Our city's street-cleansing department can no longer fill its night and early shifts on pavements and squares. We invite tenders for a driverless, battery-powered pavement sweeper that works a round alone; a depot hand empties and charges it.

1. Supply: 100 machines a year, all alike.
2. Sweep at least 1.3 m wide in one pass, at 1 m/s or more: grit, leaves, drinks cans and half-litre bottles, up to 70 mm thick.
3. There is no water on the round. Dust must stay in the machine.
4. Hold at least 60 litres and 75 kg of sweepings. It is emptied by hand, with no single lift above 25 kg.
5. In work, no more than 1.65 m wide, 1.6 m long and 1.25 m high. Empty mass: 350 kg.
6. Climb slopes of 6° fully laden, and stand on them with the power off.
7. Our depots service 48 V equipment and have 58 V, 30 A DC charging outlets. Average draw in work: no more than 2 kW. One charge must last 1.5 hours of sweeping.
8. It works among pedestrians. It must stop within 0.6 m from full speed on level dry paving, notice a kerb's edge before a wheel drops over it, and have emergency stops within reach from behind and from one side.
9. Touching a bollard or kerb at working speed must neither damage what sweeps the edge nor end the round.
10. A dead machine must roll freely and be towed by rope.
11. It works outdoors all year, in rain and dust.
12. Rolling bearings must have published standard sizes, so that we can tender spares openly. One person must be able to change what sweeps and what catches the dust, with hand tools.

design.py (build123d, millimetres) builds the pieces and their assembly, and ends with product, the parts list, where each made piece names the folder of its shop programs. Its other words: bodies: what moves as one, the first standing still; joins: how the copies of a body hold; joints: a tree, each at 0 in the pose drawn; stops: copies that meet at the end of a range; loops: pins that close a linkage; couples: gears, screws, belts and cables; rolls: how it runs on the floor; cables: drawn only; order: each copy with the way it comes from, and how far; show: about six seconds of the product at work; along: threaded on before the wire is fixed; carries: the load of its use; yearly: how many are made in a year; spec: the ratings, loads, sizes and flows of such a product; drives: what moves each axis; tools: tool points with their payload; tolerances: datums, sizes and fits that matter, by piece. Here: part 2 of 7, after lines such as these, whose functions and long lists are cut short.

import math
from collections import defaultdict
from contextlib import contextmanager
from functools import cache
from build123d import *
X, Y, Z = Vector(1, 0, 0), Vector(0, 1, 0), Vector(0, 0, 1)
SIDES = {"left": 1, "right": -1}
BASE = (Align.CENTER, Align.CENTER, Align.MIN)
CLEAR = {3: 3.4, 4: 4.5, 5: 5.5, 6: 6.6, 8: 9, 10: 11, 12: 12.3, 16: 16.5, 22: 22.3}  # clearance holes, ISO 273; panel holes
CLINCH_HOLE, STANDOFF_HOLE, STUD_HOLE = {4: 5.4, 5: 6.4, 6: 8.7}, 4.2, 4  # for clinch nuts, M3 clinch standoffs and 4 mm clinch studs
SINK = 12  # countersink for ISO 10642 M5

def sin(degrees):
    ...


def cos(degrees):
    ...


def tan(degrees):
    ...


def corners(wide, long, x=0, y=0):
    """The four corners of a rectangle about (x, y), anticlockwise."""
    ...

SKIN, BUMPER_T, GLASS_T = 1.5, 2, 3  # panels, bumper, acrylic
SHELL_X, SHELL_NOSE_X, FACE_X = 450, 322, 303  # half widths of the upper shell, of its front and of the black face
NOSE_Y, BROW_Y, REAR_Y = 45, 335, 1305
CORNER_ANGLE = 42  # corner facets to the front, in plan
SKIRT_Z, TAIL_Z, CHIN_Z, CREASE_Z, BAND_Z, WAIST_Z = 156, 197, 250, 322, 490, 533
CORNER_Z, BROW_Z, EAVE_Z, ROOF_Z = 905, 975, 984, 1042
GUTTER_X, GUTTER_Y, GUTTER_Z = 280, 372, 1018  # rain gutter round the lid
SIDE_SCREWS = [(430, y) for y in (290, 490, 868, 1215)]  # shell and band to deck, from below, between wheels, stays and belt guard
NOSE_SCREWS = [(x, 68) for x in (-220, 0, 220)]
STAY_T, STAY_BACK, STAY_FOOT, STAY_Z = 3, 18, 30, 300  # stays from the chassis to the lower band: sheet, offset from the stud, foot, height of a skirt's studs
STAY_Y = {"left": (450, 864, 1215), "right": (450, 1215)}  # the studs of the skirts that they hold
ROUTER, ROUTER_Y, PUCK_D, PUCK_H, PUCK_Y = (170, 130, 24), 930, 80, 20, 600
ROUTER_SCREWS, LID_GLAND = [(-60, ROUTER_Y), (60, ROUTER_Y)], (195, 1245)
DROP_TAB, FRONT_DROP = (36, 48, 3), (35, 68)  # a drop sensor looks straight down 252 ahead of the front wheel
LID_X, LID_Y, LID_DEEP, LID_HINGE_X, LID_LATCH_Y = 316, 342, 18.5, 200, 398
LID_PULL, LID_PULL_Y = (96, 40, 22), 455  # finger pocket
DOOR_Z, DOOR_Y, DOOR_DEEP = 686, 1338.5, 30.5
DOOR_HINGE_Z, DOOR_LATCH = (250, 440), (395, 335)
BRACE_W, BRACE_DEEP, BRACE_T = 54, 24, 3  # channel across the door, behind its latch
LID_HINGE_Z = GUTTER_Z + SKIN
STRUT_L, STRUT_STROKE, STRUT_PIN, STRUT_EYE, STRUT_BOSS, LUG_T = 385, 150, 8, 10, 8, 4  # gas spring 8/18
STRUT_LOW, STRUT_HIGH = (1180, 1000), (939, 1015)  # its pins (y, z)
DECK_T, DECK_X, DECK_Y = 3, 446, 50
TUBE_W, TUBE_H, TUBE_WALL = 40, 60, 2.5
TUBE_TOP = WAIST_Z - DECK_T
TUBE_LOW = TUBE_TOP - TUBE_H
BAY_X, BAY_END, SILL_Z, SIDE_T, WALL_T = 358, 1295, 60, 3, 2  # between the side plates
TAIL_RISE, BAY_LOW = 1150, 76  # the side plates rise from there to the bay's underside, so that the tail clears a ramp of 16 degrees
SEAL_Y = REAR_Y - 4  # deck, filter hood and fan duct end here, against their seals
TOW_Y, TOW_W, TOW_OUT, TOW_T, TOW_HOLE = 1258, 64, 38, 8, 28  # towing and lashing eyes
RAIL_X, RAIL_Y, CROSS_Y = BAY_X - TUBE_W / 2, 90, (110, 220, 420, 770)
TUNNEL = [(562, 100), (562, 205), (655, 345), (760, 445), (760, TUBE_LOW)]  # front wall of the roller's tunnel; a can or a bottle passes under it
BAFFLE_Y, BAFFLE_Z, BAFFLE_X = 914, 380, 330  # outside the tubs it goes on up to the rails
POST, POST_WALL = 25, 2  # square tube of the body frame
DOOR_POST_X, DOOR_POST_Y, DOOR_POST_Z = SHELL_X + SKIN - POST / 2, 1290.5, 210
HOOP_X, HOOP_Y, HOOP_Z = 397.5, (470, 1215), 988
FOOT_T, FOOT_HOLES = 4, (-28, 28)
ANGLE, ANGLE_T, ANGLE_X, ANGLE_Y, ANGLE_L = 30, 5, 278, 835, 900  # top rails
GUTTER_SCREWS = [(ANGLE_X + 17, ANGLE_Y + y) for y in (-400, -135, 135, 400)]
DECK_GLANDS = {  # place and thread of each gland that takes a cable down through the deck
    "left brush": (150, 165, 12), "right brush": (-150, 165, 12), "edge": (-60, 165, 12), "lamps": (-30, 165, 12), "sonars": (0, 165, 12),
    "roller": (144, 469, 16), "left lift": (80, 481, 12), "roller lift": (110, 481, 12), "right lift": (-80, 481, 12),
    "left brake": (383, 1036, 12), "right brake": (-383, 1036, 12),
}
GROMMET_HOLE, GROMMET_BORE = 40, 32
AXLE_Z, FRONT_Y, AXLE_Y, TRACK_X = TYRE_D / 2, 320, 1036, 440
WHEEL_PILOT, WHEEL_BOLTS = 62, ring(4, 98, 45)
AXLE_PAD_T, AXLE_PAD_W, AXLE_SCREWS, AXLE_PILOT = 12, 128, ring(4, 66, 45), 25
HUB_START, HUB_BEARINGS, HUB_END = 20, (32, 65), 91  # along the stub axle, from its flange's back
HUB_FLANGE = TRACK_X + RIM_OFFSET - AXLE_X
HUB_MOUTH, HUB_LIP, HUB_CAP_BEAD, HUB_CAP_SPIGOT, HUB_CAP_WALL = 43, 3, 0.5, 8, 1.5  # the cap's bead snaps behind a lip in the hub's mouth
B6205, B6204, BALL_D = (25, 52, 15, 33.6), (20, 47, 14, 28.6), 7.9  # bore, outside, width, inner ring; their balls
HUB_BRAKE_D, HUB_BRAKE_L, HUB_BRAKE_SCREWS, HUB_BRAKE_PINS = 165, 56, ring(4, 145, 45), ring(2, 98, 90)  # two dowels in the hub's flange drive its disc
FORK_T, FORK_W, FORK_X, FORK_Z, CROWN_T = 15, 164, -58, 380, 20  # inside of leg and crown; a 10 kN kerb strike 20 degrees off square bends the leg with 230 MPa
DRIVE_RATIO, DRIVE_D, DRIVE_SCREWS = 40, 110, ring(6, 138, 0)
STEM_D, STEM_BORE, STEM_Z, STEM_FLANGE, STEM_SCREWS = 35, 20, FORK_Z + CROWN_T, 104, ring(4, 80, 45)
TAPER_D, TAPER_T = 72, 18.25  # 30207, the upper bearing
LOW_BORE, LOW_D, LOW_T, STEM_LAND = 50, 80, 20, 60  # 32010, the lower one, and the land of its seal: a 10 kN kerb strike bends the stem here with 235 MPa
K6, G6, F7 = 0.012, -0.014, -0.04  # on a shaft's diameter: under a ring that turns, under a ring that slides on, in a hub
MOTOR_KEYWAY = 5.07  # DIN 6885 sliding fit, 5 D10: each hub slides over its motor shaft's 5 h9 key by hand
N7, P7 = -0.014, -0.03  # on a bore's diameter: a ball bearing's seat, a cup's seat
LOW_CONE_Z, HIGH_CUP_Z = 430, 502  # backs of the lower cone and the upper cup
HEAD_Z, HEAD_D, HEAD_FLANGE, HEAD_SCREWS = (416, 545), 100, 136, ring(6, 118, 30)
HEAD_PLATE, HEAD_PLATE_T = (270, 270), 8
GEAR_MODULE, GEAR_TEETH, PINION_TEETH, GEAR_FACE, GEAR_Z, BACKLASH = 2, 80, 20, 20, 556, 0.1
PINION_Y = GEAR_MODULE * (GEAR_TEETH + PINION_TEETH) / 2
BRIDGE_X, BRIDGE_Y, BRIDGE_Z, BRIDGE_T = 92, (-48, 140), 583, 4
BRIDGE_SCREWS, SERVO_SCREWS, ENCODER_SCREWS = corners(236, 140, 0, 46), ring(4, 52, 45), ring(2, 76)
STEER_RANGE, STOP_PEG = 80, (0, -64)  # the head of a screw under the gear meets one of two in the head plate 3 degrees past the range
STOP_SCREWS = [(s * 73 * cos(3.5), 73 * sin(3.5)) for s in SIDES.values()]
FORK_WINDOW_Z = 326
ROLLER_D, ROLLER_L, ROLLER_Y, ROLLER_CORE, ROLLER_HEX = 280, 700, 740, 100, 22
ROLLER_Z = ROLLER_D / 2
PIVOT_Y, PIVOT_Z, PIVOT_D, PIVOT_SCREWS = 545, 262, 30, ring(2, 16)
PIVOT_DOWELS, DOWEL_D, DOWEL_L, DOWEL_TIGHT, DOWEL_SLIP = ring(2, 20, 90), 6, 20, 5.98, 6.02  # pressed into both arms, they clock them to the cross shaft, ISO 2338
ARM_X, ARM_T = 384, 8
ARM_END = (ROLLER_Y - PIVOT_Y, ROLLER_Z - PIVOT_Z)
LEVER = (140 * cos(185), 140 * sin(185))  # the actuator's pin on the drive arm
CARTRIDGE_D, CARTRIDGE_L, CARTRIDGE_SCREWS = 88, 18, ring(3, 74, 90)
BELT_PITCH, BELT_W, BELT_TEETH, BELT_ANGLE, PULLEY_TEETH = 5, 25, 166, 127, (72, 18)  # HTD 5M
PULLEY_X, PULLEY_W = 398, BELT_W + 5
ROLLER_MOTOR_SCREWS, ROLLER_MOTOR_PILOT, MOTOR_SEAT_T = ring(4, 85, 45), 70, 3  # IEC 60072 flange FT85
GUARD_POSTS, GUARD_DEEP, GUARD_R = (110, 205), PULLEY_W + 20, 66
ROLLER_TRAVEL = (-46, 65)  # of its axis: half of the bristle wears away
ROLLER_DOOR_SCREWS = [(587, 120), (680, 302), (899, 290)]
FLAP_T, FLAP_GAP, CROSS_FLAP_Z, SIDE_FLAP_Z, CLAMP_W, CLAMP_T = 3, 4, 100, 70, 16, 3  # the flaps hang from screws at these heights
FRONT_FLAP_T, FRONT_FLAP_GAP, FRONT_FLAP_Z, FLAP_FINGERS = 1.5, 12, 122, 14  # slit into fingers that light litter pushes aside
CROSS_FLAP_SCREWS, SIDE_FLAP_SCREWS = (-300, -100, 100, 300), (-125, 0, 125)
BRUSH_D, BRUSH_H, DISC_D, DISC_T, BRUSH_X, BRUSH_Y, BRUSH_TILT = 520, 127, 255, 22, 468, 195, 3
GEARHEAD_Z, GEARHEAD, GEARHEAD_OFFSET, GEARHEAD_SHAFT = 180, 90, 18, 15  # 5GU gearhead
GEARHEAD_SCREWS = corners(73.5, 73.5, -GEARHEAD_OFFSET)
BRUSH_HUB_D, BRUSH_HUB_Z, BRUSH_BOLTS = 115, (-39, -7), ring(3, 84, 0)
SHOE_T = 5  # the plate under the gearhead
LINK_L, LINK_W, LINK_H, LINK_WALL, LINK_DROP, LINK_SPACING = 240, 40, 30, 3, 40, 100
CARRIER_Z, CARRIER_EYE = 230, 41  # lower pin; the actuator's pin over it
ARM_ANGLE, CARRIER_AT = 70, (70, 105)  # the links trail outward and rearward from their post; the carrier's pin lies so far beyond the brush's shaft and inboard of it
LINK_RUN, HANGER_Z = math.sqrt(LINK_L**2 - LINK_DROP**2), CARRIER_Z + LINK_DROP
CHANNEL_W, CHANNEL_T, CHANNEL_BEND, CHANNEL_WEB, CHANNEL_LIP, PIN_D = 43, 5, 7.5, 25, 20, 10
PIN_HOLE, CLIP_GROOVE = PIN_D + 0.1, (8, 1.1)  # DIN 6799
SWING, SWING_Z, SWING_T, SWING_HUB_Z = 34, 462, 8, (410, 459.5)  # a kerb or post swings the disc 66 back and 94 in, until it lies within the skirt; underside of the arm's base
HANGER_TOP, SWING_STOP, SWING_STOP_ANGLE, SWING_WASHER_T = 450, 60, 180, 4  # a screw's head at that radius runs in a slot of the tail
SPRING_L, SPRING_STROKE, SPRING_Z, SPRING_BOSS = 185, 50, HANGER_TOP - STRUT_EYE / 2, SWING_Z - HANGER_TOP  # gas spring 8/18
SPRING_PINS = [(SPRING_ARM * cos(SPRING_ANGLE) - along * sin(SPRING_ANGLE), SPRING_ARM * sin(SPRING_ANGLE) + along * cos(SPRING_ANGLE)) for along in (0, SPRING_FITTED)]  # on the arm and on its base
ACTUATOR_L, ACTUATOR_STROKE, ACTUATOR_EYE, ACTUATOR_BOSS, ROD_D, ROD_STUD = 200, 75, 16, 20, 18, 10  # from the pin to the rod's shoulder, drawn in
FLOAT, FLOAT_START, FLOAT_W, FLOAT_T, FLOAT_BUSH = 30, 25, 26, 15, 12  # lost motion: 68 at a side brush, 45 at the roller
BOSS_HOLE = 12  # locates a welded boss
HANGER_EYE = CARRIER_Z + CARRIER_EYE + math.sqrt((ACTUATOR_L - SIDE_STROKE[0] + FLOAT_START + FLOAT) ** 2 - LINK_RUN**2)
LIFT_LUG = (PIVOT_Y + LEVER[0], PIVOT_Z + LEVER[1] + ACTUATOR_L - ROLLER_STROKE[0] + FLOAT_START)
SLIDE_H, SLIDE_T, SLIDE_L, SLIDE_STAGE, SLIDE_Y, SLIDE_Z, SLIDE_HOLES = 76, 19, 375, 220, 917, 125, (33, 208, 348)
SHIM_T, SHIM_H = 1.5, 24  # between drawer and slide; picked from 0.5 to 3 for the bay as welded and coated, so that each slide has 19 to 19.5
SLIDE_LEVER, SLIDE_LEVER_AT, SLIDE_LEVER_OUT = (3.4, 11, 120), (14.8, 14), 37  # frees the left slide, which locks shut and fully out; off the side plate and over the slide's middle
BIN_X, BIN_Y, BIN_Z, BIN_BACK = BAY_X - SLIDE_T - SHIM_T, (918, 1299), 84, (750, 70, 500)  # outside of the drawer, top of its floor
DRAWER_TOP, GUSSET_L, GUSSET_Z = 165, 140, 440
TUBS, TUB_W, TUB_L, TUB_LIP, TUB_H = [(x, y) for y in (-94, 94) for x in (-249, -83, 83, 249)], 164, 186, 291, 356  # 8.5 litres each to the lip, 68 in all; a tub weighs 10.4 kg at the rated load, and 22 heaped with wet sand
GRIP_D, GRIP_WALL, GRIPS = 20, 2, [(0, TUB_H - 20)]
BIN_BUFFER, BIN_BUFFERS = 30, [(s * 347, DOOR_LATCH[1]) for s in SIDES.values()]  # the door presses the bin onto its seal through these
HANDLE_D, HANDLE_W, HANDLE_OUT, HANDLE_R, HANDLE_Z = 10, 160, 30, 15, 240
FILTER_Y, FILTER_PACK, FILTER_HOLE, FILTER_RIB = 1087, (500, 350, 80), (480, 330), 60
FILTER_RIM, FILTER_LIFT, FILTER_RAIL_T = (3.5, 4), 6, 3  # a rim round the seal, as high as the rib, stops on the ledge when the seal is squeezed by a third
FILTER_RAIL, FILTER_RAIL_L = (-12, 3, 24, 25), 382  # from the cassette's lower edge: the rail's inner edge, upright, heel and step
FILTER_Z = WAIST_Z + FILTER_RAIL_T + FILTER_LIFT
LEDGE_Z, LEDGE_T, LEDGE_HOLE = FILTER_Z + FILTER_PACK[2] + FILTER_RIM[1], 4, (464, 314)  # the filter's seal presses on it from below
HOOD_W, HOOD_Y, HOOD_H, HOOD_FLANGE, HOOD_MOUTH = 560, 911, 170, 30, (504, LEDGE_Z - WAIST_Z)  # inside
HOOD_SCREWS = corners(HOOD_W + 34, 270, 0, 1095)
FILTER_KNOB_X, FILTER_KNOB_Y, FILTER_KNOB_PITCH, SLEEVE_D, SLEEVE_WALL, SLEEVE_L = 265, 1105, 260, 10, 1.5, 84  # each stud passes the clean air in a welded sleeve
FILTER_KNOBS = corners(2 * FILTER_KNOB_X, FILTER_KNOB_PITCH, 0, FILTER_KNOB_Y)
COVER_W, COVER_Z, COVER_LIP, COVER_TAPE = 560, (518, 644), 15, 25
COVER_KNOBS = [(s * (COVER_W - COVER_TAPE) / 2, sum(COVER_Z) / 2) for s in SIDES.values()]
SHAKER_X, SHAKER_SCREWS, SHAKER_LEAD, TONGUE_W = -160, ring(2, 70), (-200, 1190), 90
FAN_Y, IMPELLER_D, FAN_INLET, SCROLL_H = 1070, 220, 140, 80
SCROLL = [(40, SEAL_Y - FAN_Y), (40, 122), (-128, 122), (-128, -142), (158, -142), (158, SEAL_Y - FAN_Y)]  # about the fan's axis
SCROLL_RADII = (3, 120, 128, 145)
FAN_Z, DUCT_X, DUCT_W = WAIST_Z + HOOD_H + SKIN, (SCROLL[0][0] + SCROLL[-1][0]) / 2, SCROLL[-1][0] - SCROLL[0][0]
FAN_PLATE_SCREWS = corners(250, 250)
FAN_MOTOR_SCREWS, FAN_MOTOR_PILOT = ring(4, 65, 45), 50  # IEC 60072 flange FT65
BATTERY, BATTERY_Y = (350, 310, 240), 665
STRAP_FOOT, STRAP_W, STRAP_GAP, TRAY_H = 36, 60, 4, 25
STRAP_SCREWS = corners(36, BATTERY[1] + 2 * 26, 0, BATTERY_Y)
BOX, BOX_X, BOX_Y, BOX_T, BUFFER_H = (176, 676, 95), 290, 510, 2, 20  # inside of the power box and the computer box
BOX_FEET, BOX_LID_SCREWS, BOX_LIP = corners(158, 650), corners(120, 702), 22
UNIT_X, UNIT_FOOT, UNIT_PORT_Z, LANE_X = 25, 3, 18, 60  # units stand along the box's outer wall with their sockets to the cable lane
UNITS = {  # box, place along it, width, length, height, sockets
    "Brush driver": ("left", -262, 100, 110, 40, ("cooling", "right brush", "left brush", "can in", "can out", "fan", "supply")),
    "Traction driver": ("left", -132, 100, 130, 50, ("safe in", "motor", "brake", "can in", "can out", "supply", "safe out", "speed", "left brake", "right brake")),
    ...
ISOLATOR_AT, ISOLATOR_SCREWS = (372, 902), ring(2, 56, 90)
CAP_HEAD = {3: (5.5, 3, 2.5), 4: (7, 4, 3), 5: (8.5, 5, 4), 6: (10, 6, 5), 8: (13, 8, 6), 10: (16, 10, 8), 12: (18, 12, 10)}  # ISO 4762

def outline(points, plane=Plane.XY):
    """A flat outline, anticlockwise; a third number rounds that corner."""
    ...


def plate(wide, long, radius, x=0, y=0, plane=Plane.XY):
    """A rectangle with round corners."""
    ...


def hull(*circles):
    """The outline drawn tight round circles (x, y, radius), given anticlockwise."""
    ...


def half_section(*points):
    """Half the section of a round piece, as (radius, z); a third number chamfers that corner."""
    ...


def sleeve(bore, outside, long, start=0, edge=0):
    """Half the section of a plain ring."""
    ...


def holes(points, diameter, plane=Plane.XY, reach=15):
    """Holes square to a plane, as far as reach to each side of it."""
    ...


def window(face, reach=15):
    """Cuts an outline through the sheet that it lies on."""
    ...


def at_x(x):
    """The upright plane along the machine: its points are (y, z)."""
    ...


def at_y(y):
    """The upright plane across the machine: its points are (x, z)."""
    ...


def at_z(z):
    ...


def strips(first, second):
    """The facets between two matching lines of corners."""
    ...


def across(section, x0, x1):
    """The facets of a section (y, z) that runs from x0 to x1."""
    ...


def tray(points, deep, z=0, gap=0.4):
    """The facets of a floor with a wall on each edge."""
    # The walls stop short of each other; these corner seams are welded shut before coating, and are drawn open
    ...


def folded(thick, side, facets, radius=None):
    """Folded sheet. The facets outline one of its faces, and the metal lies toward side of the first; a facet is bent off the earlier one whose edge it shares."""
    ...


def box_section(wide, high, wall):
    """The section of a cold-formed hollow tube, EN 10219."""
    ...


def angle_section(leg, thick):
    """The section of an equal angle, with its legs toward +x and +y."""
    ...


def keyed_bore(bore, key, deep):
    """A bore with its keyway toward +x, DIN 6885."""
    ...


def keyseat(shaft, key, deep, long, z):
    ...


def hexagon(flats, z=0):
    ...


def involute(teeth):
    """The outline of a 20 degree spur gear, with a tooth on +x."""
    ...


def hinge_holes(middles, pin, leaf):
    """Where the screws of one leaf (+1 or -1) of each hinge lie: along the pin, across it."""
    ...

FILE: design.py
# ---------------------------------------------------------------- lid and tail door


@cache
def make_lid():
    with BuildPart() as lid:
        add(folded(SKIN, Z, tray(corners(2 * LID_X, REAR_Y - LID_Y, 0, (REAR_Y + LID_Y) / 2), -LID_DEEP, ROOF_Z)))
        holes([(0, LID_LATCH_Y)], CLEAR[22], at_z(ROOF_Z))
        window(plate(LID_PULL[0] + 0.4, LID_PULL[1] + 0.4, 5.2, 0, LID_PULL_Y, at_z(ROOF_Z)))
        holes([(0, PUCK_Y)], CLEAR[16], at_z(ROOF_Z))
        holes([LID_GLAND], CLEAR[12], at_z(ROOF_Z))
        holes(ROUTER_SCREWS, CLEAR[4], at_z(ROOF_Z))
        holes(hinge_holes((-LID_HINGE_X, LID_HINGE_X), LID_HINGE_Z, 1), CLINCH_HOLE[4], at_y(REAR_Y), 4)
    return lid.part


@cache
def make_strut_lug():
    high = ROOF_Z - STRUT_HIGH[1]
    with BuildPart() as lug:
        extrude(outline([(-12, -12, 8), (12, -12, 8), (70, high - 6), (70, high), (-70, high), (-70, high - 6)]), amount=LUG_T)
        holes([(0, 0)], BOSS_HOLE)
    return lug.part


@cache
def make_tail_door():
    facets = [[(p.X, DOOR_Y - p.Z, p.Y) for p in facet] for facet in tray(corners(2 * SHELL_X, DOOR_Z - TAIL_Z, 0, (DOOR_Z + TAIL_Z) / 2), DOOR_DEEP)]
    with BuildPart() as door:
        add(folded(SKIN, Y, facets))
        holes([DOOR_LATCH], CLEAR[22], at_y(DOOR_Y))
        holes([(y, z) for z, y in hinge_holes(DOOR_HINGE_Z, REAR_Y, 1)], CLINCH_HOLE[4], at_x(-SHELL_X), 4)
    return door.part


@cache
def make_door_brace():
    section = [(DOOR_Y - deep, DOOR_LATCH[1] + s * BRACE_W / 2) for deep, s in ((BRACE_DEEP, -1), (0, -1), (0, 1), (BRACE_DEEP, 1))]
    with BuildPart() as brace:
        add(folded(BRACE_T, Z, across(section, 2 - SHELL_X, SHELL_X - 2)))
        holes([DOOR_LATCH], CLEAR[22] + 0.7, at_y(DOOR_Y), 4)
    return brace.part


# ---------------------------------------------------------------- chassis and body frame


def tube(wide, high, wall, long):
    with BuildPart() as length:
        extrude(box_section(wide, high, wall), amount=long)
    return length.part


@cache
def make_rail():
    return tube(TUBE_W, TUBE_H, TUBE_WALL, BAY_END - TUBE_W - RAIL_Y)


@cache
def make_cross_member():
    return tube(TUBE_W, TUBE_H, TUBE_WALL, 2 * (BAY_X - TUBE_W))


@cache
def make_rear_member():
    return tube(TUBE_W, TUBE_H, TUBE_WALL, 2 * DOOR_POST_X - POST)


@cache
def make_hinge_post():
    with BuildPart() as post:
        Box(POST, POST, TUBE_TOP - DOOR_POST_Z, align=BASE)  # solid, for its threads
        holes([(y - DOOR_POST_Y, z - DOOR_POST_Z) for z, y in hinge_holes(DOOR_HINGE_Z, REAR_Y, -1)], 4, at_x(-POST / 2), 10)  # M4
    return post.part


@cache
def make_latch_post():
    return tube(POST, POST, POST_WALL, TUBE_TOP - DOOR_POST_Z)


SLIDE_SCREWS, ARCH_W = [(SLIDE_Y + y, SLIDE_Z) for y in SLIDE_HOLES], ROLLER_D + 12


@cache
def make_side_plate():
    front = TUNNEL[0][0] - 12
    with BuildPart() as side:
        extrude(outline([
            (front, SILL_Z, 4), (TAIL_RISE, SILL_Z), (BAY_END, BAY_LOW), (BAY_END, TUBE_LOW), (BAY_END - TUBE_W, TUBE_LOW), (BAY_END - TUBE_W, TUBE_TOP), (CROSS_Y[2], TUBE_TOP), (CROSS_Y[2], TUBE_LOW),
            (650, TUBE_LOW, 20), (650, 350, 20), (610, 305, 20), (PIVOT_Y - 40, 305, 30), (PIVOT_Y - 40, 228, 25), (front, 200, 20)], at_x(0)), amount=SIDE_T)
        window(at_x(0) * hull((ROLLER_Y, 0, ARCH_W / 2), (ROLLER_Y, ROLLER_Z, ARCH_W / 2)))  # passes the roller
        holes([(PIVOT_Y, PIVOT_Z)], 44.3, at_x(0))
        holes(ROLLER_DOOR_SCREWS, CLINCH_HOLE[6], at_x(0))
        holes(SLIDE_SCREWS, CLEAR[6], at_x(0))
    return side.part


@cache
def make_tow_eye():
    with BuildPart() as tow:
        extrude(outline([(0, -TOW_W / 2), (TOW_OUT + TOW_W / 2, -TOW_W / 2, TOW_W / 2 - 2), (TOW_OUT + TOW_W / 2, TOW_W / 2, TOW_W / 2 - 2), (0, TOW_W / 2)]), amount=TOW_T)
        holes([(TOW_OUT, 0)], TOW_HOLE)
    return tow.part


@cache
def make_drop_tab():
    wide, long, thick = DROP_TAB
    with BuildPart() as tab:
        extrude(plate(wide, long, 6, 0, (long - wide) / 2), amount=thick)
        holes([(0, 0)], CLEAR[16])
    return tab.part


@cache
def make_tunnel_wall():
    with BuildPart() as wall:
        add(folded(WALL_T, -Y, across(TUNNEL, -BAY_X, BAY_X)))
        holes([(x, FRONT_FLAP_Z) for x in CROSS_FLAP_SCREWS], CLINCH_HOLE[5], at_y(TUNNEL[0][0]))
    return wall.part


FLOOR_Z = BAY_LOW + WALL_T


@cache
def make_bay_floor():
    lip, relief = BAFFLE_X - 4, BAFFLE_Z - 8
    half = [(BAY_X, FLOOR_Z), (BAY_X, TUBE_LOW - 1), (BAFFLE_X, TUBE_LOW - 1), (BAFFLE_X, relief), (lip, relief), (lip, BAFFLE_Z)]
    baffle = [(x, BAFFLE_Y, z) for x, z in half + [(-x, z) for x, z in half[::-1]]]
    with BuildPart() as floor:
        add(folded(WALL_T, -Z, [*across([(BAY_END, FLOOR_Z), (BAFFLE_Y, FLOOR_Z)], -BAY_X, BAY_X), baffle, *across([(BAFFLE_Y, BAFFLE_Z), (BAFFLE_Y + 22, BAFFLE_Z)], -lip, lip)]))
        holes([(x, CROSS_FLAP_Z) for x in CROSS_FLAP_SCREWS], CLINCH_HOLE[5], at_y(BAFFLE_Y))
    return floor.part


@cache
def make_axle_pad():
    half, high = AXLE_PAD_W / 2, TUBE_TOP - AXLE_Z
    side = [(half, -half, 12), (half, half, 12), (42, 110, 50), (35, high)]
    with BuildPart() as pad:
        extrude(outline(side + [(-x, *rest) for x, *rest in side[::-1]]), amount=AXLE_PAD_T)
        holes([(0, 0)], AXLE_PILOT)
        holes(AXLE_SCREWS, 8)  # M8
        holes(HUB_BRAKE_SCREWS, 6)  # M6
    return pad.part


BOSS_L = ARM_X - 3 - BAY_X


@cache
def make_pivot_boss():
    with BuildPart() as boss:
        revolve(half_section((17, 0, 0.5), (22, 0, 0.5), (22, SIDE_T), (28, SIDE_T), (28, BOSS_L, 1), (17, BOSS_L, 0.8)), Axis.Z)
    return boss.part


@cache
def make_lift_lug():
    high, back = TUBE_TOP - LIFT_LUG[1], STAY_Y["left"][0] - STAY_BACK - LIFT_LUG[0]  # welded to the deck and to a skirt's stay
    with BuildPart() as lug:
        extrude(outline([(-14, -16, 10), (back, -30), (back, high), (-45, high), (-45, high - 8)]), amount=ARM_T)
        holes([(0, 0)], BOSS_HOLE)
    return lug.part


def boss(outside, long, size):
    """A tapped boss for a shoulder screw; its spigot enters the plate that it is welded to."""
    spigot = BOSS_HOLE / 2 - 0.15
    with BuildPart() as part:
        revolve(half_section((size / 2, -3), (spigot, -3, 0.5), (spigot, 0), (outside / 2, 0), (outside / 2, long, 0.8), (size / 2, long)), Axis.Z)
    return part.part


@cache
def make_actuator_boss():
    return boss(20, ACTUATOR_BOSS, 8)


@cache
def make_strut_boss():
    return boss(16, STRUT_BOSS, 6)


@cache
def make_spring_boss():
    return boss(16, SPRING_BOSS, 6)


def mirror_points(points):
    return [(s * x, y) for s in SIDES.values() for x, y in points]


HOOP_SCREWS = mirror_points([(HOOP_X, y + along) for y in HOOP_Y for along in FOOT_HOLES])
BUFFERS = mirror_points([(BOX_X + x, BOX_Y + y) for x, y in BOX_FEET])
WAIST_SCREWS = mirror_points(SIDE_SCREWS) + NOSE_SCREWS
DECK_NUTS = {6: [*HOOP_SCREWS, *BUFFERS, *HOOD_SCREWS, *STRAP_SCREWS], 5: [(ISOLATOR_AT[0] + x, ISOLATOR_AT[1] + y) for x, y in ISOLATOR_SCREWS]}


@cache
def make_deck():
    chamfer_x = SHELL_NOSE_X - 2
    half = [(chamfer_x, DECK_Y, 5), (DECK_X, DECK_Y + (DECK_X - chamfer_x) * tan(CORNER_ANGLE), 5), (DECK_X, SEAL_Y, 3)]
    with BuildPart() as deck:
        extrude(outline(half + [(-x, y, r) for x, y, r in half[::-1]]), amount=DECK_T)
        window(plate(*FILTER_HOLE, 20, 0, FILTER_Y))
        window(plate(BATTERY[0] - 70, 190, 20, 0, BATTERY_Y - 25))  # saves weight under the battery's tray
        holes([(0, FRONT_Y)], HEAD_FLANGE + 21)
        holes(WAIST_SCREWS, CLEAR[6])
        for x, y, size in DECK_GLANDS.values():
            holes([(x, y)], CLEAR[size])
        for size, points in DECK_NUTS.items():
            holes(points, CLINCH_HOLE[size])
    return deck.part


@cache
def make_head_plate():
    with BuildPart() as head:
        extrude(plate(*HEAD_PLATE, 20), amount=HEAD_PLATE_T)
        holes([(0, 0)], HEAD_D - 1.6)
        holes(HEAD_SCREWS + STOP_SCREWS, 8)  # M8
        holes(BRIDGE_SCREWS, 6)  # M6
    return head.part


@cache
def make_battery_tray():
    with BuildPart() as pan:
        add(folded(WALL_T, -Z, tray(corners(BATTERY[0] + 4, BATTERY[1] + 4), TRAY_H)))
    return pan.part


@cache
def make_battery_strap():
    half, top = BATTERY[1] / 2 + 5, WALL_T + BATTERY[2] + STRAP_GAP
    with BuildPart() as strap:
        add(folded(WALL_T, Z, across([(-half - STRAP_FOOT, 0), (-half, 0), (-half, top), (half, top), (half, 0), (half + STRAP_FOOT, 0)], -STRAP_W / 2, STRAP_W / 2)))
        holes([(x, y - BATTERY_Y) for x, y in STRAP_SCREWS], CLEAR[6])
    return strap.part


@cache
def make_hoop_foot():
    with BuildPart() as foot:
        extrude(plate(POST + 2, 2 * FOOT_HOLES[1] + 20, 4), amount=FOOT_T)
        holes([(0, y) for y in FOOT_HOLES], CLEAR[6])
        holes([(0, 0)], 8)  # vents the post
    return foot.part


@cache
def make_hoop_post():
    return tube(POST, POST, POST_WALL, HOOP_Z - POST - WAIST_Z - FOOT_T)


@cache
def make_hoop_beam():
    return tube(POST, POST, POST_WALL, 2 * HOOP_X + POST)


@cache
def make_top_rail():
    with BuildPart() as rail:  # along z; one leg lies toward +x, the other hangs toward +y
        extrude(angle_section(ANGLE, ANGLE_T), amount=ANGLE_L / 2, both=True)
        holes([(x - ANGLE_X, y - ANGLE_Y) for x, y in GUTTER_SCREWS], 5, at_y(0), 6)  # M5
        holes([(GUTTER_Z - STRUT_LOW[1], s * (STRUT_LOW[0] - ANGLE_Y)) for s in (1, -1)], BOSS_HOLE, at_x(0), 6)  # for the boss, on either side
    return rail.part


# ---------------------------------------------------------------- steering and wheels

HIGH_CONE_Z, GEAR_TOP, BRIDGE_TOP = HIGH_CUP_Z + TAPER_T, GEAR_Z + GEAR_FACE, BRIDGE_Z + BRIDGE_T
STEM_KEY, STEM_KEY_Z, STEM_THREAD, STEM_TOP, ENCODER_BORE = (10, 8, 50), 548, (573, 586), 622, 30
STEM_KEYSEAT, GEAR_HUB_D = 5, 54  # DIN 6885: 95 MPa on the key's flank at the peak torque


@cache
def make_fork():
    low, half = AXLE_Z - FORK_W / 2, FORK_W / 2
    with BuildPart() as fork:
        extrude(outline([(-half, low, half - 2), (half, low, half - 2), (half, FORK_Z), (-half, FORK_Z)], at_x(FORK_X)), amount=-FORK_T)
        holes([(0, AXLE_Z)], DRIVE_D + 2.5, at_x(FORK_X))
        holes([(u, AXLE_Z + v) for u, v in DRIVE_SCREWS], 8, at_x(FORK_X))  # M8
        holes([(0, FORK_WINDOW_Z)], GROMMET_HOLE, at_x(FORK_X))  # the motor's cables
    return fork.part


@cache
def make_fork_crown():
    back, front, half = FORK_X - FORK_T - 12, STEM_FLANGE / 2 + 4, FORK_W / 2  # it overhangs the leg, for a fillet weld on each side
    with BuildPart() as crown:
        extrude(outline([(back, -half, 5), (front, -half, 45), (front, half, 45), (back, half, 5)], at_z(FORK_Z)), amount=CROWN_T)
        holes([(0, 0)], STEM_D - 0.7, at_z(FORK_Z), CROWN_T)
        holes(STEM_SCREWS, CLEAR[10], at_z(FORK_Z), CROWN_T)
    return crown.part

@cache
def make_steering_stem():
    bore, top, pilot, flange, land = STEM_BORE / 2, (ENCODER_BORE + F7) / 2, STEM_D / 2 - 0.5, STEM_FLANGE / 2, STEM_LAND / 2
    seat, light, hub = (LOW_BORE + G6) / 2, (STEM_D + K6) / 2, (STEM_D + F7) / 2  # the stem slides into the lower cone; the nut pushes the upper one along its seat to set the play
    with BuildPart() as stem:
        revolve(half_section(
            (bore, STEM_Z - 8, 1.5), (pilot, STEM_Z - 8, 1), (pilot, STEM_Z), (flange, STEM_Z, 0.5), (flange, STEM_Z + 12, 0.5), (land, STEM_Z + 12), (land, LOW_CONE_Z, 1.5), (seat, LOW_CONE_Z, 0.8),
            (seat, LOW_CONE_Z + LOW_T + 2), (light, HIGH_CUP_Z - 4), (light, HIGH_CONE_Z), (hub, HIGH_CONE_Z + 1), (hub, STEM_THREAD[1], 1.2), (top, STEM_THREAD[1]), (top, STEM_TOP, 1), (bore, STEM_TOP, 1.5)), Axis.Z)  # M35 x 1.5 under the encoder's seat
        holes(STEM_SCREWS, 10, at_z(STEM_Z))  # M10
        keyseat(STEM_D, STEM_KEY[0], STEM_KEYSEAT, STEM_KEY[2], STEM_KEY_Z)
    return stem.part


@cache
def make_steering_head():
    (low, high), lower, upper = HEAD_Z, (LOW_D + P7) / 2, (TAPER_D + P7) / 2
    with BuildPart() as head:
        revolve(half_section(
            (lower, low, 1), (HEAD_D / 2, low, 1), (HEAD_D / 2, WAIST_Z - 12), (HEAD_FLANGE / 2, WAIST_Z - 12, 1), (HEAD_FLANGE / 2, WAIST_Z, 0.5), (HEAD_D / 2 - 1, WAIST_Z), (HEAD_D / 2 - 1, high, 1),
            (upper, high, 1), (upper, HIGH_CUP_Z), (upper - 5, HIGH_CUP_Z), (upper - 5, LOW_CONE_Z + LOW_T + 15), (lower - 5, LOW_CONE_Z + LOW_T + 5), (lower - 5, LOW_CONE_Z + LOW_T), (lower, LOW_CONE_Z + LOW_T)), Axis.Z)
        holes(HEAD_SCREWS, CLEAR[8], at_z(WAIST_Z))
    return head.part


def gear_blank():
    bore, tip = STEM_D / 2, GEAR_MODULE * (GEAR_TEETH + 2) / 2
    return half_section((bore, HIGH_CONE_Z, 0.8), (GEAR_HUB_D / 2, HIGH_CONE_Z, 0.5), (GEAR_HUB_D / 2, GEAR_Z), (tip, GEAR_Z), (tip, GEAR_TOP), (bore, GEAR_TOP, 0.8))


@cache
def make_steering_gear():
    with BuildPart() as gear:
        revolve(gear_blank(), Axis.Z)
        extrude(involute(GEAR_TEETH), amount=GEAR_TOP + 1, dir=Z, mode=Mode.INTERSECT)
        extrude(keyed_bore(STEM_D - 1, STEM_KEY[0], 3.8), amount=GEAR_TOP + 1, mode=Mode.SUBTRACT)
        holes([STOP_PEG], 12, at_z(GEAR_Z), GEAR_FACE + 1)  # M12
    return gear.part


PINION_L, SERVO_SHAFT = GEAR_FACE + 3, 14


def pinion_blank():
    bore, tip = SERVO_SHAFT / 2, GEAR_MODULE * (PINION_TEETH + 2) / 2
    return half_section((bore, 0, 0.5), (tip, 0), (tip, PINION_L), (bore, PINION_L, 0.5))


@cache
def make_steering_pinion():
    with BuildPart() as pinion:
        revolve(pinion_blank(), Axis.Z)
        extrude(involute(PINION_TEETH), amount=PINION_L, dir=Z, mode=Mode.INTERSECT)
        extrude(keyed_bore(SERVO_SHAFT - 1, MOTOR_KEYWAY, 2.8), amount=PINION_L, mode=Mode.SUBTRACT)
    return pinion.part


@cache
def make_servo_bridge():
    foot, reach = WAIST_Z + HEAD_PLATE_T, HEAD_PLATE[0] / 2 - 2
    section = [(-reach, foot), (-BRIDGE_X, foot), (-BRIDGE_X, BRIDGE_Z), (BRIDGE_X, BRIDGE_Z), (BRIDGE_X, foot), (reach, foot)]
    with BuildPart() as bridge:
        add(folded(BRIDGE_T, Z, strips(*([(x, y, z) for x, z in section] for y in BRIDGE_Y))))
        holes([(0, 0)], 56, at_z(BRIDGE_Z))
        holes([(0, PINION_Y)], 40.5, at_z(BRIDGE_Z))
        holes([(x, PINION_Y + y) for x, y in SERVO_SCREWS], CLEAR[5], at_z(BRIDGE_Z))
        holes(ENCODER_SCREWS, 4, at_z(BRIDGE_Z))  # M4
        holes(BRIDGE_SCREWS, CLEAR[6], at_z(foot))
    return bridge.part


AXLE_SHOULDER, AXLE_END = HUB_BEARINGS[1] + B6205[2] - 0.5, 110


@cache
def make_stub_axle():
    pilot, seat = (AXLE_PILOT + F7) / 2, (B6205[0] + G6) / 2
    with BuildPart() as axle:
        revolve(half_section(
            (0, -10), (pilot, -10, 1), (pilot, 0), (42, 0, 0.5), (42, 10, 1), (16, 10), (16, HUB_BEARINGS[0], 0.8), (seat, HUB_BEARINGS[0]), (seat, AXLE_SHOULDER, 0.8),
            (6.5, AXLE_SHOULDER), (6.5, AXLE_SHOULDER + 3), (8, AXLE_SHOULDER + 3), (8, AXLE_END, 1.4), (0, AXLE_END)), Axis.Z)  # M16 at its end
        holes(AXLE_SCREWS, CLEAR[8])
    return axle.part


@cache
def make_wheel_hub():
    seat, clip, floor = (B6205[1] + N7) / 2, HUB_BEARINGS[0], HUB_BEARINGS[1] + B6205[2]
    with BuildPart() as hub:
        revolve(half_section(
            (seat, HUB_START, 1), (35, HUB_START, 1), (35, HUB_FLANGE - 12), (62, HUB_FLANGE - 12, 1), (62, HUB_FLANGE, 0.5), (WHEEL_PILOT / 2 - 0.1, HUB_FLANGE), (WHEEL_PILOT / 2 - 0.1, HUB_END, 1),
            (HUB_MOUTH / 2, HUB_END, 0.8), (HUB_MOUTH / 2, HUB_END - HUB_LIP), (23, HUB_END - HUB_LIP),
            (23, floor), (seat, floor), (seat, clip), (27.5, clip), (27.5, clip - 2.15), (seat, clip - 2.15)), Axis.Z)  # groove DIN 472, 52 x 2
        holes(WHEEL_BOLTS, 10, at_z(HUB_FLANGE))  # M10
        holes(HUB_BRAKE_PINS, DOWEL_TIGHT, at_z(HUB_FLANGE))
    return hub.part


@cache
def make_hub_spacer():
    with BuildPart() as spacer:
        revolve(sleeve(B6205[0] + 0.3, 31, HUB_BEARINGS[1] - HUB_BEARINGS[0] - B6205[2], edge=0.3), Axis.Z)
    return spacer.part


# ---------------------------------------------------------------- roller

PULLEY_R = [teeth * BELT_PITCH / (2 * math.pi) for teeth in PULLEY_TEETH]
BELT_CENTRES = BELT_TEETH * BELT_PITCH / 3
for _ in range(20):  # the distance at which the belt is taut
    BELT_LEAN = math.asin((PULLEY_R[0] - PULLEY_R[1]) / BELT_CENTRES)
    BELT_CENTRES = (BELT_TEETH * BELT_PITCH - math.pi * sum(PULLEY_R) - 2 * BELT_LEAN * (PULLEY_R[0] - PULLEY_R[1])) / (2 * math.cos(BELT_LEAN))
SPINDLE_HEX, SPINDLE_SEAT, SPINDLE_KEY = -74, (-13, 1), (6, 6, 16)  # from the arm's inner face
PULLEY_START = PULLEY_X - ARM_X
SPINDLE_KEY_Z = PULLEY_START + PULLEY_W / 2 - 1


def on_belt(along, aside=0):
    """A point of the drive arm, measured from the roller toward the motor."""
    return ARM_END[0] + along * cos(BELT_ANGLE) - aside * sin(BELT_ANGLE), ARM_END[1] + along * sin(BELT_ANGLE) + aside * cos(BELT_ANGLE)


def arm_holes():
    holes(PIVOT_SCREWS, CLEAR[8])
    holes(PIVOT_DOWELS, DOWEL_TIGHT)
    holes([ARM_END], 56.5)
    holes([(ARM_END[0] + x, ARM_END[1] + y) for x, y in CARTRIDGE_SCREWS], CLEAR[6])


@cache
def make_drive_arm():
    with BuildPart() as arm:
        extrude(hull((0, 0, 30), (*ARM_END, 48), (*on_belt(BELT_CENTRES), 60)), amount=ARM_T, dir=Z)
        extrude(hull((*LEVER, 16), (0, 0, 28)), amount=ARM_T, dir=Z)
        arm_holes()
        for u, v, wide in [(0, 0, 36), *((u, v, CLEAR[6]) for u, v in ROLLER_MOTOR_SCREWS)]:  # slots that tighten the belt
            window(hull(*((*on_belt(BELT_CENTRES + u + play, v), wide / 2) for play in (-4, 2))))
        holes([on_belt(along) for along in GUARD_POSTS], 6)  # M6
        holes([LEVER], BOSS_HOLE)
    return arm.part


@cache
def make_idler_arm():
    with BuildPart() as arm:
        extrude(hull((0, 0, 28), (*ARM_END, 48)), amount=ARM_T, dir=Z)
        arm_holes()
    return arm.part


@cache
def make_motor_seat():  # takes the motor's spigot, and slides with it on the drive arm
    with BuildPart() as seat:
        Cylinder(ROLLER_MOTOR[0] / 2, MOTOR_SEAT_T, align=BASE)
        holes([(0, 0)], ROLLER_MOTOR_PILOT + 0.3)
        holes(ROLLER_MOTOR_SCREWS, CLEAR[6])
    return seat.part


@cache
def make_cross_shaft():
    deep = DOWEL_L - ARM_T + 2
    with BuildPart() as shaft:
        Cylinder(PIVOT_D / 2, 2 * ARM_X)
        for s in (1, -1):
            holes(PIVOT_SCREWS, 8, at_z(s * ARM_X), 22)  # M8
            with Locations(*spots(Location(), PIVOT_DOWELS, s * (ARM_X - deep), s < 0)):
                Cylinder(DOWEL_SLIP / 2, deep, align=BASE, mode=Mode.SUBTRACT)
                Cone(0, DOWEL_SLIP / 2, 0.3 * DOWEL_D, align=(Align.CENTER, Align.CENTER, Align.MAX), mode=Mode.SUBTRACT)  # the drill's point
    return shaft.part


@cache
def make_bearing_cartridge():
    seat, (clip, floor) = (B6204[1] + N7) / 2, SPINDLE_SEAT
    with BuildPart() as cartridge:
        revolve(half_section(
            (seat, -CARTRIDGE_L, 0.8), (CARTRIDGE_D / 2, -CARTRIDGE_L, 1), (CARTRIDGE_D / 2, 0, 0.5), (28, 0), (28, 5, 0.8), (20, 5, 0.5), (20, floor), (seat, floor),
            (seat, clip), (24.75, clip), (24.75, clip - 2), (seat, clip - 2)), Axis.Z)  # groove for a circlip DIN 472, 47 x 1.75
        holes(CARTRIDGE_SCREWS, 6, reach=CARTRIDGE_L + 1)  # M6
    return cartridge.part


def spindle(end, keyed):
    seat, corner = (B6204[0] + K6) / 2, ROLLER_HEX / 2 / cos(30) + 0.1
    nose = [(seat, SPINDLE_SEAT[1]), ((B6204[0] + F7) / 2, SPINDLE_SEAT[1] + 1), ((B6204[0] + F7) / 2, end, 0.8)] if keyed else [(seat, end, 0.8)]
    with BuildPart() as shaft:
        revolve(half_section((0, SPINDLE_HEX), (corner, SPINDLE_HEX, 3), (corner, SPINDLE_SEAT[0]), (seat, SPINDLE_SEAT[0]), *nose, (0, end)), Axis.Z)
        extrude(hexagon(ROLLER_HEX, SPINDLE_HEX), amount=end - SPINDLE_HEX, mode=Mode.INTERSECT)
        holes([(0, 0)], 8, at_z(end), 22)  # M8
        if keyed:
            keyseat(B6204[0], SPINDLE_KEY[0], 3.5, SPINDLE_KEY[2], SPINDLE_KEY_Z)
    return shaft.part


@cache
def make_drive_spindle():
    return spindle(PULLEY_START + PULLEY_W - 0.5, True)


@cache
def make_idler_spindle():
    return spindle(SPINDLE_SEAT[1] - 0.5, False)


@cache
def make_pulley_spacer():
    with BuildPart() as spacer:
        revolve(sleeve(B6204[0] + 0.2, 27, PULLEY_START - SPINDLE_SEAT[1], edge=0.3), Axis.Z)
    return spacer.part


@cache
def make_belt_guard():
    half = [(-GUARD_R, -31), (-31, -GUARD_R), (16, -GUARD_R), (BELT_CENTRES + 28, -24)]
    with BuildPart() as guard:
        add(folded(SKIN, Z, tray(half + [(x, -y) for x, y in half[::-1]], 5 - GUARD_DEEP, gap=2)))
        holes([(along, 0) for along in GUARD_POSTS], CLEAR[6])
    return guard.part


@cache
def make_roller_door():
    front, back, top = 576, BAFFLE_Y - WALL_T, 314
    swing = math.hypot(*ARM_END)
    low, high = (math.degrees(math.asin((ARM_END[1] + up) / swing)) for up in ROLLER_TRAVEL)
    with BuildPart() as door:
        extrude(plate(back - front, top - SILL_Z, 6, (front + back) / 2, (top + SILL_Z) / 2, at_x(0)), amount=WALL_T)
        with BuildSketch(at_x(0)) as slot:  # the spindle rises and sinks in this slot
            with Locations((PIVOT_Y, PIVOT_Z)):
                SlotArc(Edge.make_circle(swing, start_angle=low, end_angle=high), 32)
        window(slot.sketch)
        holes(ROLLER_DOOR_SCREWS, CLEAR[6], at_x(0))
        holes([(ROLLER_Y + y, SIDE_FLAP_Z) for y in SIDE_FLAP_SCREWS], CLINCH_HOLE[5], at_x(0))
    return door.part


def flap(shape, thick, screws):
    with BuildPart() as sheet:
        extrude(shape, amount=thick)
        for x in screws:  # slots take up the wear
            window(hull((x, 0, CLEAR[5] / 2), (x, 4, CLEAR[5] / 2)))
    return sheet.part


def flap_outline(gap, screw_z):
    """The whole width of the tunnel, about the line of the screws."""
    low, high = gap - screw_z, 10
    return plate(2 * BAY_X - 4, high - low, 3, 0, (low + high) / 2)


def clamp_strip(long, screws):
    with BuildPart() as strip:
        extrude(plate(long, CLAMP_W, 3), amount=CLAMP_T)
        holes([(x, 0) for x in screws], CLEAR[5])
    return strip.part


@cache
def make_cross_flap():
    return flap(flap_outline(FLAP_GAP, CROSS_FLAP_Z), FLAP_T, CROSS_FLAP_SCREWS)


@cache
def make_front_flap():
    with BuildPart() as sheet:
        add(flap(flap_outline(FRONT_FLAP_GAP, FRONT_FLAP_Z), FRONT_FLAP_T, CROSS_FLAP_SCREWS))
        with BuildSketch():
            with Locations((0, -CLAMP_W)):
                with GridLocations((2 * BAY_X - 4) / FLAP_FINGERS, 0, FLAP_FINGERS - 1, 1):
                    RectangleRounded(2, FRONT_FLAP_Z, 0.9, align=(Align.CENTER, Align.MAX))
        extrude(amount=FRONT_FLAP_T, mode=Mode.SUBTRACT)
    return sheet.part


@cache
def make_side_flap():  # inside the roller's door: its top lies in the side plate's arch
    top, wide, step = ARCH_W / 2 - 2, ROLLER_D / 2 + 22, SILL_Z - 2 - SIDE_FLAP_Z
    half = [(wide, FLAP_GAP - SIDE_FLAP_Z, 3), (wide, step, 3), (top, step), (top, 10, 3)]
    return flap(outline(half + [(-x, *rest) for x, *rest in half[::-1]]), FLAP_T, SIDE_FLAP_SCREWS)


@cache
def make_cross_clamp():
    return clamp_strip(2 * BAY_X - 16, CROSS_FLAP_SCREWS)


@cache
def make_side_clamp():
    return clamp_strip(ARCH_W - 12, SIDE_FLAP_SCREWS)


# ---------------------------------------------------------------- side brushes

CHANNEL_X = CHANNEL_W / 2 + CHANNEL_T


def on_arm(along, inboard):
    """A point of the left arm in plan, from the brush's shaft: along the links, and square to them."""
    return along * cos(ARM_ANGLE) - inboard * sin(ARM_ANGLE), along * sin(ARM_ANGLE) + inboard * cos(ARM_ANGLE)


POST_X, POST_Y = (shaft + offset for shaft, offset in zip((BRUSH_X, BRUSH_Y), on_arm(CARRIER_AT[0] - LINK_RUN, CARRIER_AT[1])))


def channel(bottom, top, eye):
    """A clevis for both links, about its lower pin, with the web toward +y."""
    plan = [(-CHANNEL_W / 2, -CHANNEL_LIP), (-CHANNEL_W / 2, CHANNEL_WEB), (CHANNEL_W / 2, CHANNEL_WEB), (CHANNEL_W / 2, -CHANNEL_LIP)]
    with BuildPart() as clevis:
        add(folded(CHANNEL_T, -X, strips([(x, y, bottom) for x, y in plan], [(x, y, top) for x, y in plan]), CHANNEL_BEND))
        holes([(0, 0), (0, LINK_SPACING)], PIN_HOLE, at_x(0), CHANNEL_W)
        holes([(0, eye)], BOSS_HOLE, at_x(0), CHANNEL_W)  # for the actuator's boss, on either side
    return clevis.part


@cache
def make_link_hanger():
    return channel(-22, HANGER_TOP - HANGER_Z, HANGER_EYE - HANGER_Z)


def on_swing_stop(turn):
    return SWING_STOP * cos(SWING_STOP_ANGLE - turn), SWING_STOP * sin(SWING_STOP_ANGLE - turn)


@cache
def make_swing_base():  # it lies under the first cross member and the rail; turned over for the right side
    (x, y), peg = SPRING_PINS[1], -SWING_STOP - 16
    with BuildPart() as base:
        extrude(outline([(peg, -16, 12), (28, -32, 24), (44, 64, 12), (-50, 38, 30), (x - 15, y + 16, 12), (x - 15, y - 16, 12), (peg, y - 16, 8)]), amount=SWING_T / 2, both=True)
        holes([(0, 0)], PIVOT_D + 0.2)
        holes([on_swing_stop(0)], 10)  # M10
        holes([(x, y)], BOSS_HOLE)
    return base.part


SWING_POST_Z = SWING_HUB_Z[0] - 2


@cache
def make_swing_post():
    top, radius = SWING_Z + SWING_T, (PIVOT_D + F7) / 2
    with BuildPart() as post:
        revolve(half_section((0, SWING_POST_Z), (radius, SWING_POST_Z, 1), (radius, top, 3), (0, top)), Axis.Z)  # the top chamfer takes a plug weld
        holes([(0, 0)], 10, at_z(SWING_POST_Z), 24)  # M10
    return post.part


@cache
def make_swing_hub():
    with BuildPart() as hub:
        revolve(sleeve(34, CHANNEL_W, SWING_HUB_Z[1] - SWING_HUB_Z[0], SWING_HUB_Z[0], 0.8), Axis.Z)
    return hub.part


@cache
def make_swing_tail():  # turned over for the right side
    with BuildPart() as tail:
        with BuildSketch():
            add(hull((0, 0, 30), (*SPRING_PINS[0], 12), (*on_swing_stop(SWING), 17), (*on_swing_stop(0), 17)))
            SlotArc(Edge.make_circle(SWING_STOP, start_angle=SWING_STOP_ANGLE - SWING + 0.2, end_angle=SWING_STOP_ANGLE - 0.2), CAP_HEAD[10][0] + 0.5, mode=Mode.SUBTRACT)
        extrude(amount=SWING_T / 2, both=True)
        holes([(0, 0)], CHANNEL_W + 0.3)
        holes(SPRING_PINS[:1], 6)  # M6
    return tail.part


@cache
def make_swing_washer():  # carries the arm's weight
    return plain_ring(CLEAR[10], 42, SWING_WASHER_T)


@cache
def make_float_eye():  # along z from the rod's shoulder, with the pin along y
    half, far = FLOAT_W / 2, FLOAT_START + FLOAT
    with BuildPart() as slotted:
        extrude(outline([(-half, 0), (half, 0), (half, far + half + 1, half - 1), (-half, far + half + 1, half - 1)], at_y(0)), amount=FLOAT_T / 2, both=True)
        window(at_y(0) * hull((0, FLOAT_START + 0.12, FLOAT_BUSH / 2 + 0.15), (0, far - 0.12, FLOAT_BUSH / 2 + 0.15)))
        holes([(0, 0)], 8, reach=ROD_STUD + 5)  # M8
    return slotted.part


@cache
def make_brush_carrier():
    return channel(GEARHEAD_Z - 2 * SHOE_T + 2 - CARRIER_Z, LINK_SPACING + 22, CARRIER_EYE)


@cache
def make_brush_link():
    with BuildPart() as link:
        extrude(box_section(LINK_W, LINK_H, LINK_WALL), amount=LINK_L / 2 + 15, both=True)
        holes([(0, s * LINK_L / 2) for s in (1, -1)], PIN_D + 2, at_x(0), LINK_W)
    return link.part


PIN_GRIP = 2 * CHANNEL_X + 0.8  # room for the bend and the powder coat


@cache
def make_link_pin():
    shank, root, collar, tip = PIN_D / 2, CLIP_GROOVE[0] / 2, -PIN_GRIP - CLIP_GROOVE[1], -PIN_GRIP - 3.7
    with BuildPart() as pin:
        revolve(half_section((0, 3), (8, 3, 0.8), (8, 0), (shank, 0), (shank, -PIN_GRIP), (root, -PIN_GRIP), (root, collar), (shank, collar), (shank, tip, 0.8), (0, tip)), Axis.Z)
    return pin.part


@cache
def make_motor_shoe():  # its notch takes the carrier's flange and web; turned over for the right side
    outer, inner, half, play = GEARHEAD / 2 - GEARHEAD_OFFSET, -GEARHEAD / 2 - GEARHEAD_OFFSET - 5, GEARHEAD / 2 + 5, 0.2
    lip, web, flange = CARRIER_AT[0] - CHANNEL_LIP, CARRIER_AT[0] + CHANNEL_WEB + CHANNEL_T + play, CARRIER_AT[1] - CHANNEL_X - play
    notch = [(*on_arm(web + 16, CARRIER_AT[1] + 14), 5), (*on_arm(web, CARRIER_AT[1] + 14), 3), (*on_arm(web, flange), 5), (*on_arm(lip, flange), 3)]
    with BuildPart() as shoe:
        extrude(outline([(outer, -half, 8), (outer, half, 8), (*on_arm(web + 16, flange - 20), 20), *notch, (inner, half, 20), (inner, -half, 8)]), amount=SHOE_T / 2, both=True)
        holes([(0, 0)], 34.4)
        holes(GEARHEAD_SCREWS, CLEAR[6])
    return shoe.part


@cache
def make_brush_hub():
    (seat, top), bore = BRUSH_HUB_Z, GEARHEAD_SHAFT / 2
    with BuildPart() as hub:
        revolve(half_section((bore, seat - 4, 0.5), (19.9, seat - 4, 1), (19.9, seat), (BRUSH_HUB_D / 2, seat, 0.5), (BRUSH_HUB_D / 2, seat + 6, 1), (18, seat + 6), (18, top, 1), (bore, top, 0.5)), Axis.Z)
        extrude(keyed_bore(GEARHEAD_SHAFT - 1, MOTOR_KEYWAY, 2.8), amount=seat - 5, mode=Mode.SUBTRACT)
        holes(BRUSH_BOLTS, CLEAR[8], at_z(seat))
    return hub.part


# ---------------------------------------------------------------- bin, filter hood and fan casing


@cache
def make_bin_drawer():
    (front, back), side = (BIN_Y[0] + WALL_T, BIN_Y[1]), BIN_X - WALL_T
    floor = [(x, y, BIN_Z) for x, y in corners(2 * side, back - front, 0, (front + back) / 2)]
    wall = [(front + 0.4, BIN_Z), (back, BIN_Z), (back, GUSSET_Z), (back - 15, GUSSET_Z), (back - GUSSET_L, DRAWER_TOP), (front + 0.4, DRAWER_TOP)]
    with BuildPart() as drawer:
        add(folded(WALL_T, -Z, [floor, *across([(front, BIN_Z), (front, DRAWER_TOP)], 0.4 - side, side - 0.4), *([(s * side, *p) for p in wall] for s in SIDES.values())]))
        holes(SLIDE_SCREWS, CLEAR[6], at_x(0), BIN_X + 1)
    return drawer.part


@cache
def make_slide_shim():  # along y, as the slide
    with BuildPart() as shim:
        extrude(plate(SLIDE_HOLES[-1] - SLIDE_HOLES[0] + SHIM_H, SHIM_H, 4, (SLIDE_HOLES[0] + SLIDE_HOLES[-1]) / 2, 0, at_x(0)), amount=SHIM_T)
        holes([(y, 0) for y in SLIDE_HOLES], CLEAR[6], at_x(0))
    return shim.part


@cache
def make_bin_tub():  # front, floor and back, about the middle of its underside
    half, side = TUB_L / 2 - SKIN, TUB_W / 2 - SKIN
    with BuildPart() as tub:
        add(folded(SKIN, -Y, across([(-half, TUB_LIP), (-half, SKIN), (half, SKIN), (half, TUB_LIP)], -side, side)))
    return tub.part


@cache
def make_tub_side():
    half = TUB_L / 2
    with BuildPart() as side:
        extrude(outline([(-half, 0, 2 * SKIN), (half, 0, 2 * SKIN), (half, TUB_LIP), (half - 24, TUB_LIP, 10), (half - 64, TUB_H, 15), (64 - half, TUB_H, 15), (24 - half, TUB_LIP, 10), (-half, TUB_LIP)], at_x(0)), amount=SKIN / 2, both=True)
    return side.part


@cache
def make_tub_grip():
    return plain_ring(GRIP_D - 2 * GRIP_WALL, GRIP_D, TUB_W - 2 * SKIN)


@cache
def make_bin_back():
    wide, low, high = BIN_BACK
    with BuildPart() as back:
        extrude(plate(wide, high - low, 10, 0, (low + high) / 2, at_y(BIN_Y[1])), amount=-WALL_T)
        holes(BIN_BUFFERS, CLEAR[8], at_y(BIN_Y[1]))
        window(plate(SLIDE_LEVER[0] + 3, SLIDE_LEVER[1] + 12, 2, BAY_X - SLIDE_LEVER_AT[0], SLIDE_Z + SLIDE_LEVER_AT[1] - 4, at_y(BIN_Y[1])))  # the lever is pressed down in this slot
    return back.part


@cache
def make_bin_handle():
    with BuildPart() as handle:
        with BuildLine() as path:
            FilletPolyline((-HANDLE_W / 2, 0), (-HANDLE_W / 2, HANDLE_OUT), (HANDLE_W / 2, HANDLE_OUT), (HANDLE_W / 2, 0), radius=HANDLE_R)
        with BuildSketch(Plane((-HANDLE_W / 2, 0, 0), z_dir=Y)):
            Circle(HANDLE_D / 2)
        sweep(path=path.line)
    return handle.part


HOOD_BACK = SEAL_Y - SKIN


@cache
def make_filter_hood():
    top, front, left, back, right = tray(corners(HOOD_W, HOOD_BACK - HOOD_Y, 0, (HOOD_BACK + HOOD_Y) / 2), -HOOD_H, WAIST_Z + HOOD_H)
    flanges = [[d, c, c + out, d + out] for _, _, c, d in (front, left, right) for out in [(c - d).normalized().cross(Z) * HOOD_FLANGE]]
    with BuildPart() as hood:
        add(folded(SKIN, Z, [top, front, left, back, right, *flanges]))
        window(plate(HOOD_MOUTH[0], 2 * HOOD_MOUTH[1], 3, 0, WAIST_Z, at_y(SEAL_Y)), 4)
        holes(COVER_KNOBS, CLINCH_HOLE[6], at_y(SEAL_Y), 4)
        holes([(0, FAN_Y)], FAN_INLET, at_z(FAN_Z))
        holes([SHAKER_LEAD], CLEAR[12], at_z(FAN_Z))
        holes(FILTER_KNOBS, SLEEVE_D + 0.2, at_z(FAN_Z), 4)
        holes(HOOD_SCREWS, CLEAR[6], at_z(WAIST_Z))
    return hood.part


@cache
def make_filter_ledge():  # parts dusty air from clean; the shaker stands on its tongue, which drums on the filter's rib
    (wide, long), tongue = LEDGE_HOLE, (SHAKER_X - TONGUE_W / 2, SHAKER_X + TONGUE_W / 2)
    opening = [(-wide / 2, -long / 2, 10), (wide / 2, -long / 2, 10), (wide / 2, long / 2, 10), (tongue[1], long / 2, 15), (tongue[1], -40, 10), (tongue[0], -40, 10), (tongue[0], long / 2, 15), (-wide / 2, long / 2, 10)]
    with BuildPart() as ledge:
        extrude(plate(HOOD_W - 0.3, HOOD_BACK - HOOD_Y - 0.3, 2, 0, (HOOD_BACK + HOOD_Y) / 2 - FILTER_Y), amount=LEDGE_T)
        window(outline(opening))
        holes([(x, y - FILTER_Y) for x, y in FILTER_KNOBS], SLEEVE_D + 0.2)
        with Locations(*spots(Pos(SHAKER_X, 0), SHAKER_SCREWS, 0, True)):
            CounterSinkHole(CLEAR[5] / 2, SINK / 2, counter_sink_angle=90)
    return ledge.part


FILTER_RAIL_NUTS = [(FILTER_KNOB_X - FILTER_PACK[0] / 2, s * FILTER_KNOB_PITCH / 2) for s in (1, -1)]


@cache
def make_filter_rail():  # about the cassette's lower edge; it guides and lifts it, and its heel meets the ledge as the cassette does, so that the studs are not bent
    inner, upright_x, heel, high = FILTER_RAIL
    section = [(inner, 0), (upright_x, 0), (upright_x, high), (heel, high), (heel, LEDGE_Z - FILTER_Z)]
    with BuildPart() as rail:
        add(folded(FILTER_RAIL_T, -Z, strips(*([(x, s * FILTER_RAIL_L / 2, z) for x, z in section] for s in (1, -1)))))
        holes(FILTER_RAIL_NUTS, CLINCH_HOLE[6], at_z(high), 4)
    return rail.part


@cache
def make_knob_sleeve():
    return plain_ring(SLEEVE_D - 2 * SLEEVE_WALL, SLEEVE_D, SLEEVE_L)


@cache
def make_filter_cover():
    low, high = COVER_Z[0] + WALL_T, COVER_Z[1] - WALL_T
    with BuildPart() as cover:
        add(folded(WALL_T, -Z, across([(REAR_Y + COVER_LIP, low), (REAR_Y + WALL_T, low), (REAR_Y + WALL_T, high), (REAR_Y + COVER_LIP, high)], -COVER_W / 2, COVER_W / 2)))
        holes(COVER_KNOBS, CLEAR[6], at_y(REAR_Y), 4)
    return cover.part


@cache
def make_fan_scroll():
    with BuildPart() as scroll:
        add(folded(SKIN, -X, strips(*([(x, y, z) for x, y in SCROLL] for z in (0, SCROLL_H))), SCROLL_RADII))
    return scroll.part


@cache
def make_scroll_cover():
    with BuildPart() as cover:
        extrude(outline([(-142, -152, 15), (168, -152, 15), (168, SCROLL[0][1]), (30, SCROLL[0][1]), (30, 142, 8), (-142, 142, 15)]), amount=WALL_T)
        holes([(0, 0)], IMPELLER_D + 8)
        holes(FAN_PLATE_SCREWS, CLINCH_HOLE[5])
    return cover.part


FAN_PLATE_T = 3

@cache
def make_fan_plate():
    with BuildPart() as mount:
        extrude(plate(276, 276, 12), amount=FAN_PLATE_T)
        holes([(0, 0)], FAN_MOTOR_PILOT + 0.3)
        holes(FAN_MOTOR_SCREWS + FAN_PLATE_SCREWS, CLEAR[5])
    return mount.part


# ---------------------------------------------------------------- power box and computer box


def unit_holes(name):
    _, _, wide, long, _, _ = UNITS[name]
    four = corners(wide - 20, long - 10)
    return four if long > 100 else four[::2]


def unit_screws(side):
    return [(SIDES[side] * UNIT_X + x, unit[1] + y) for name, unit in UNITS.items() if unit[0] == side for x, y in unit_holes(name)]
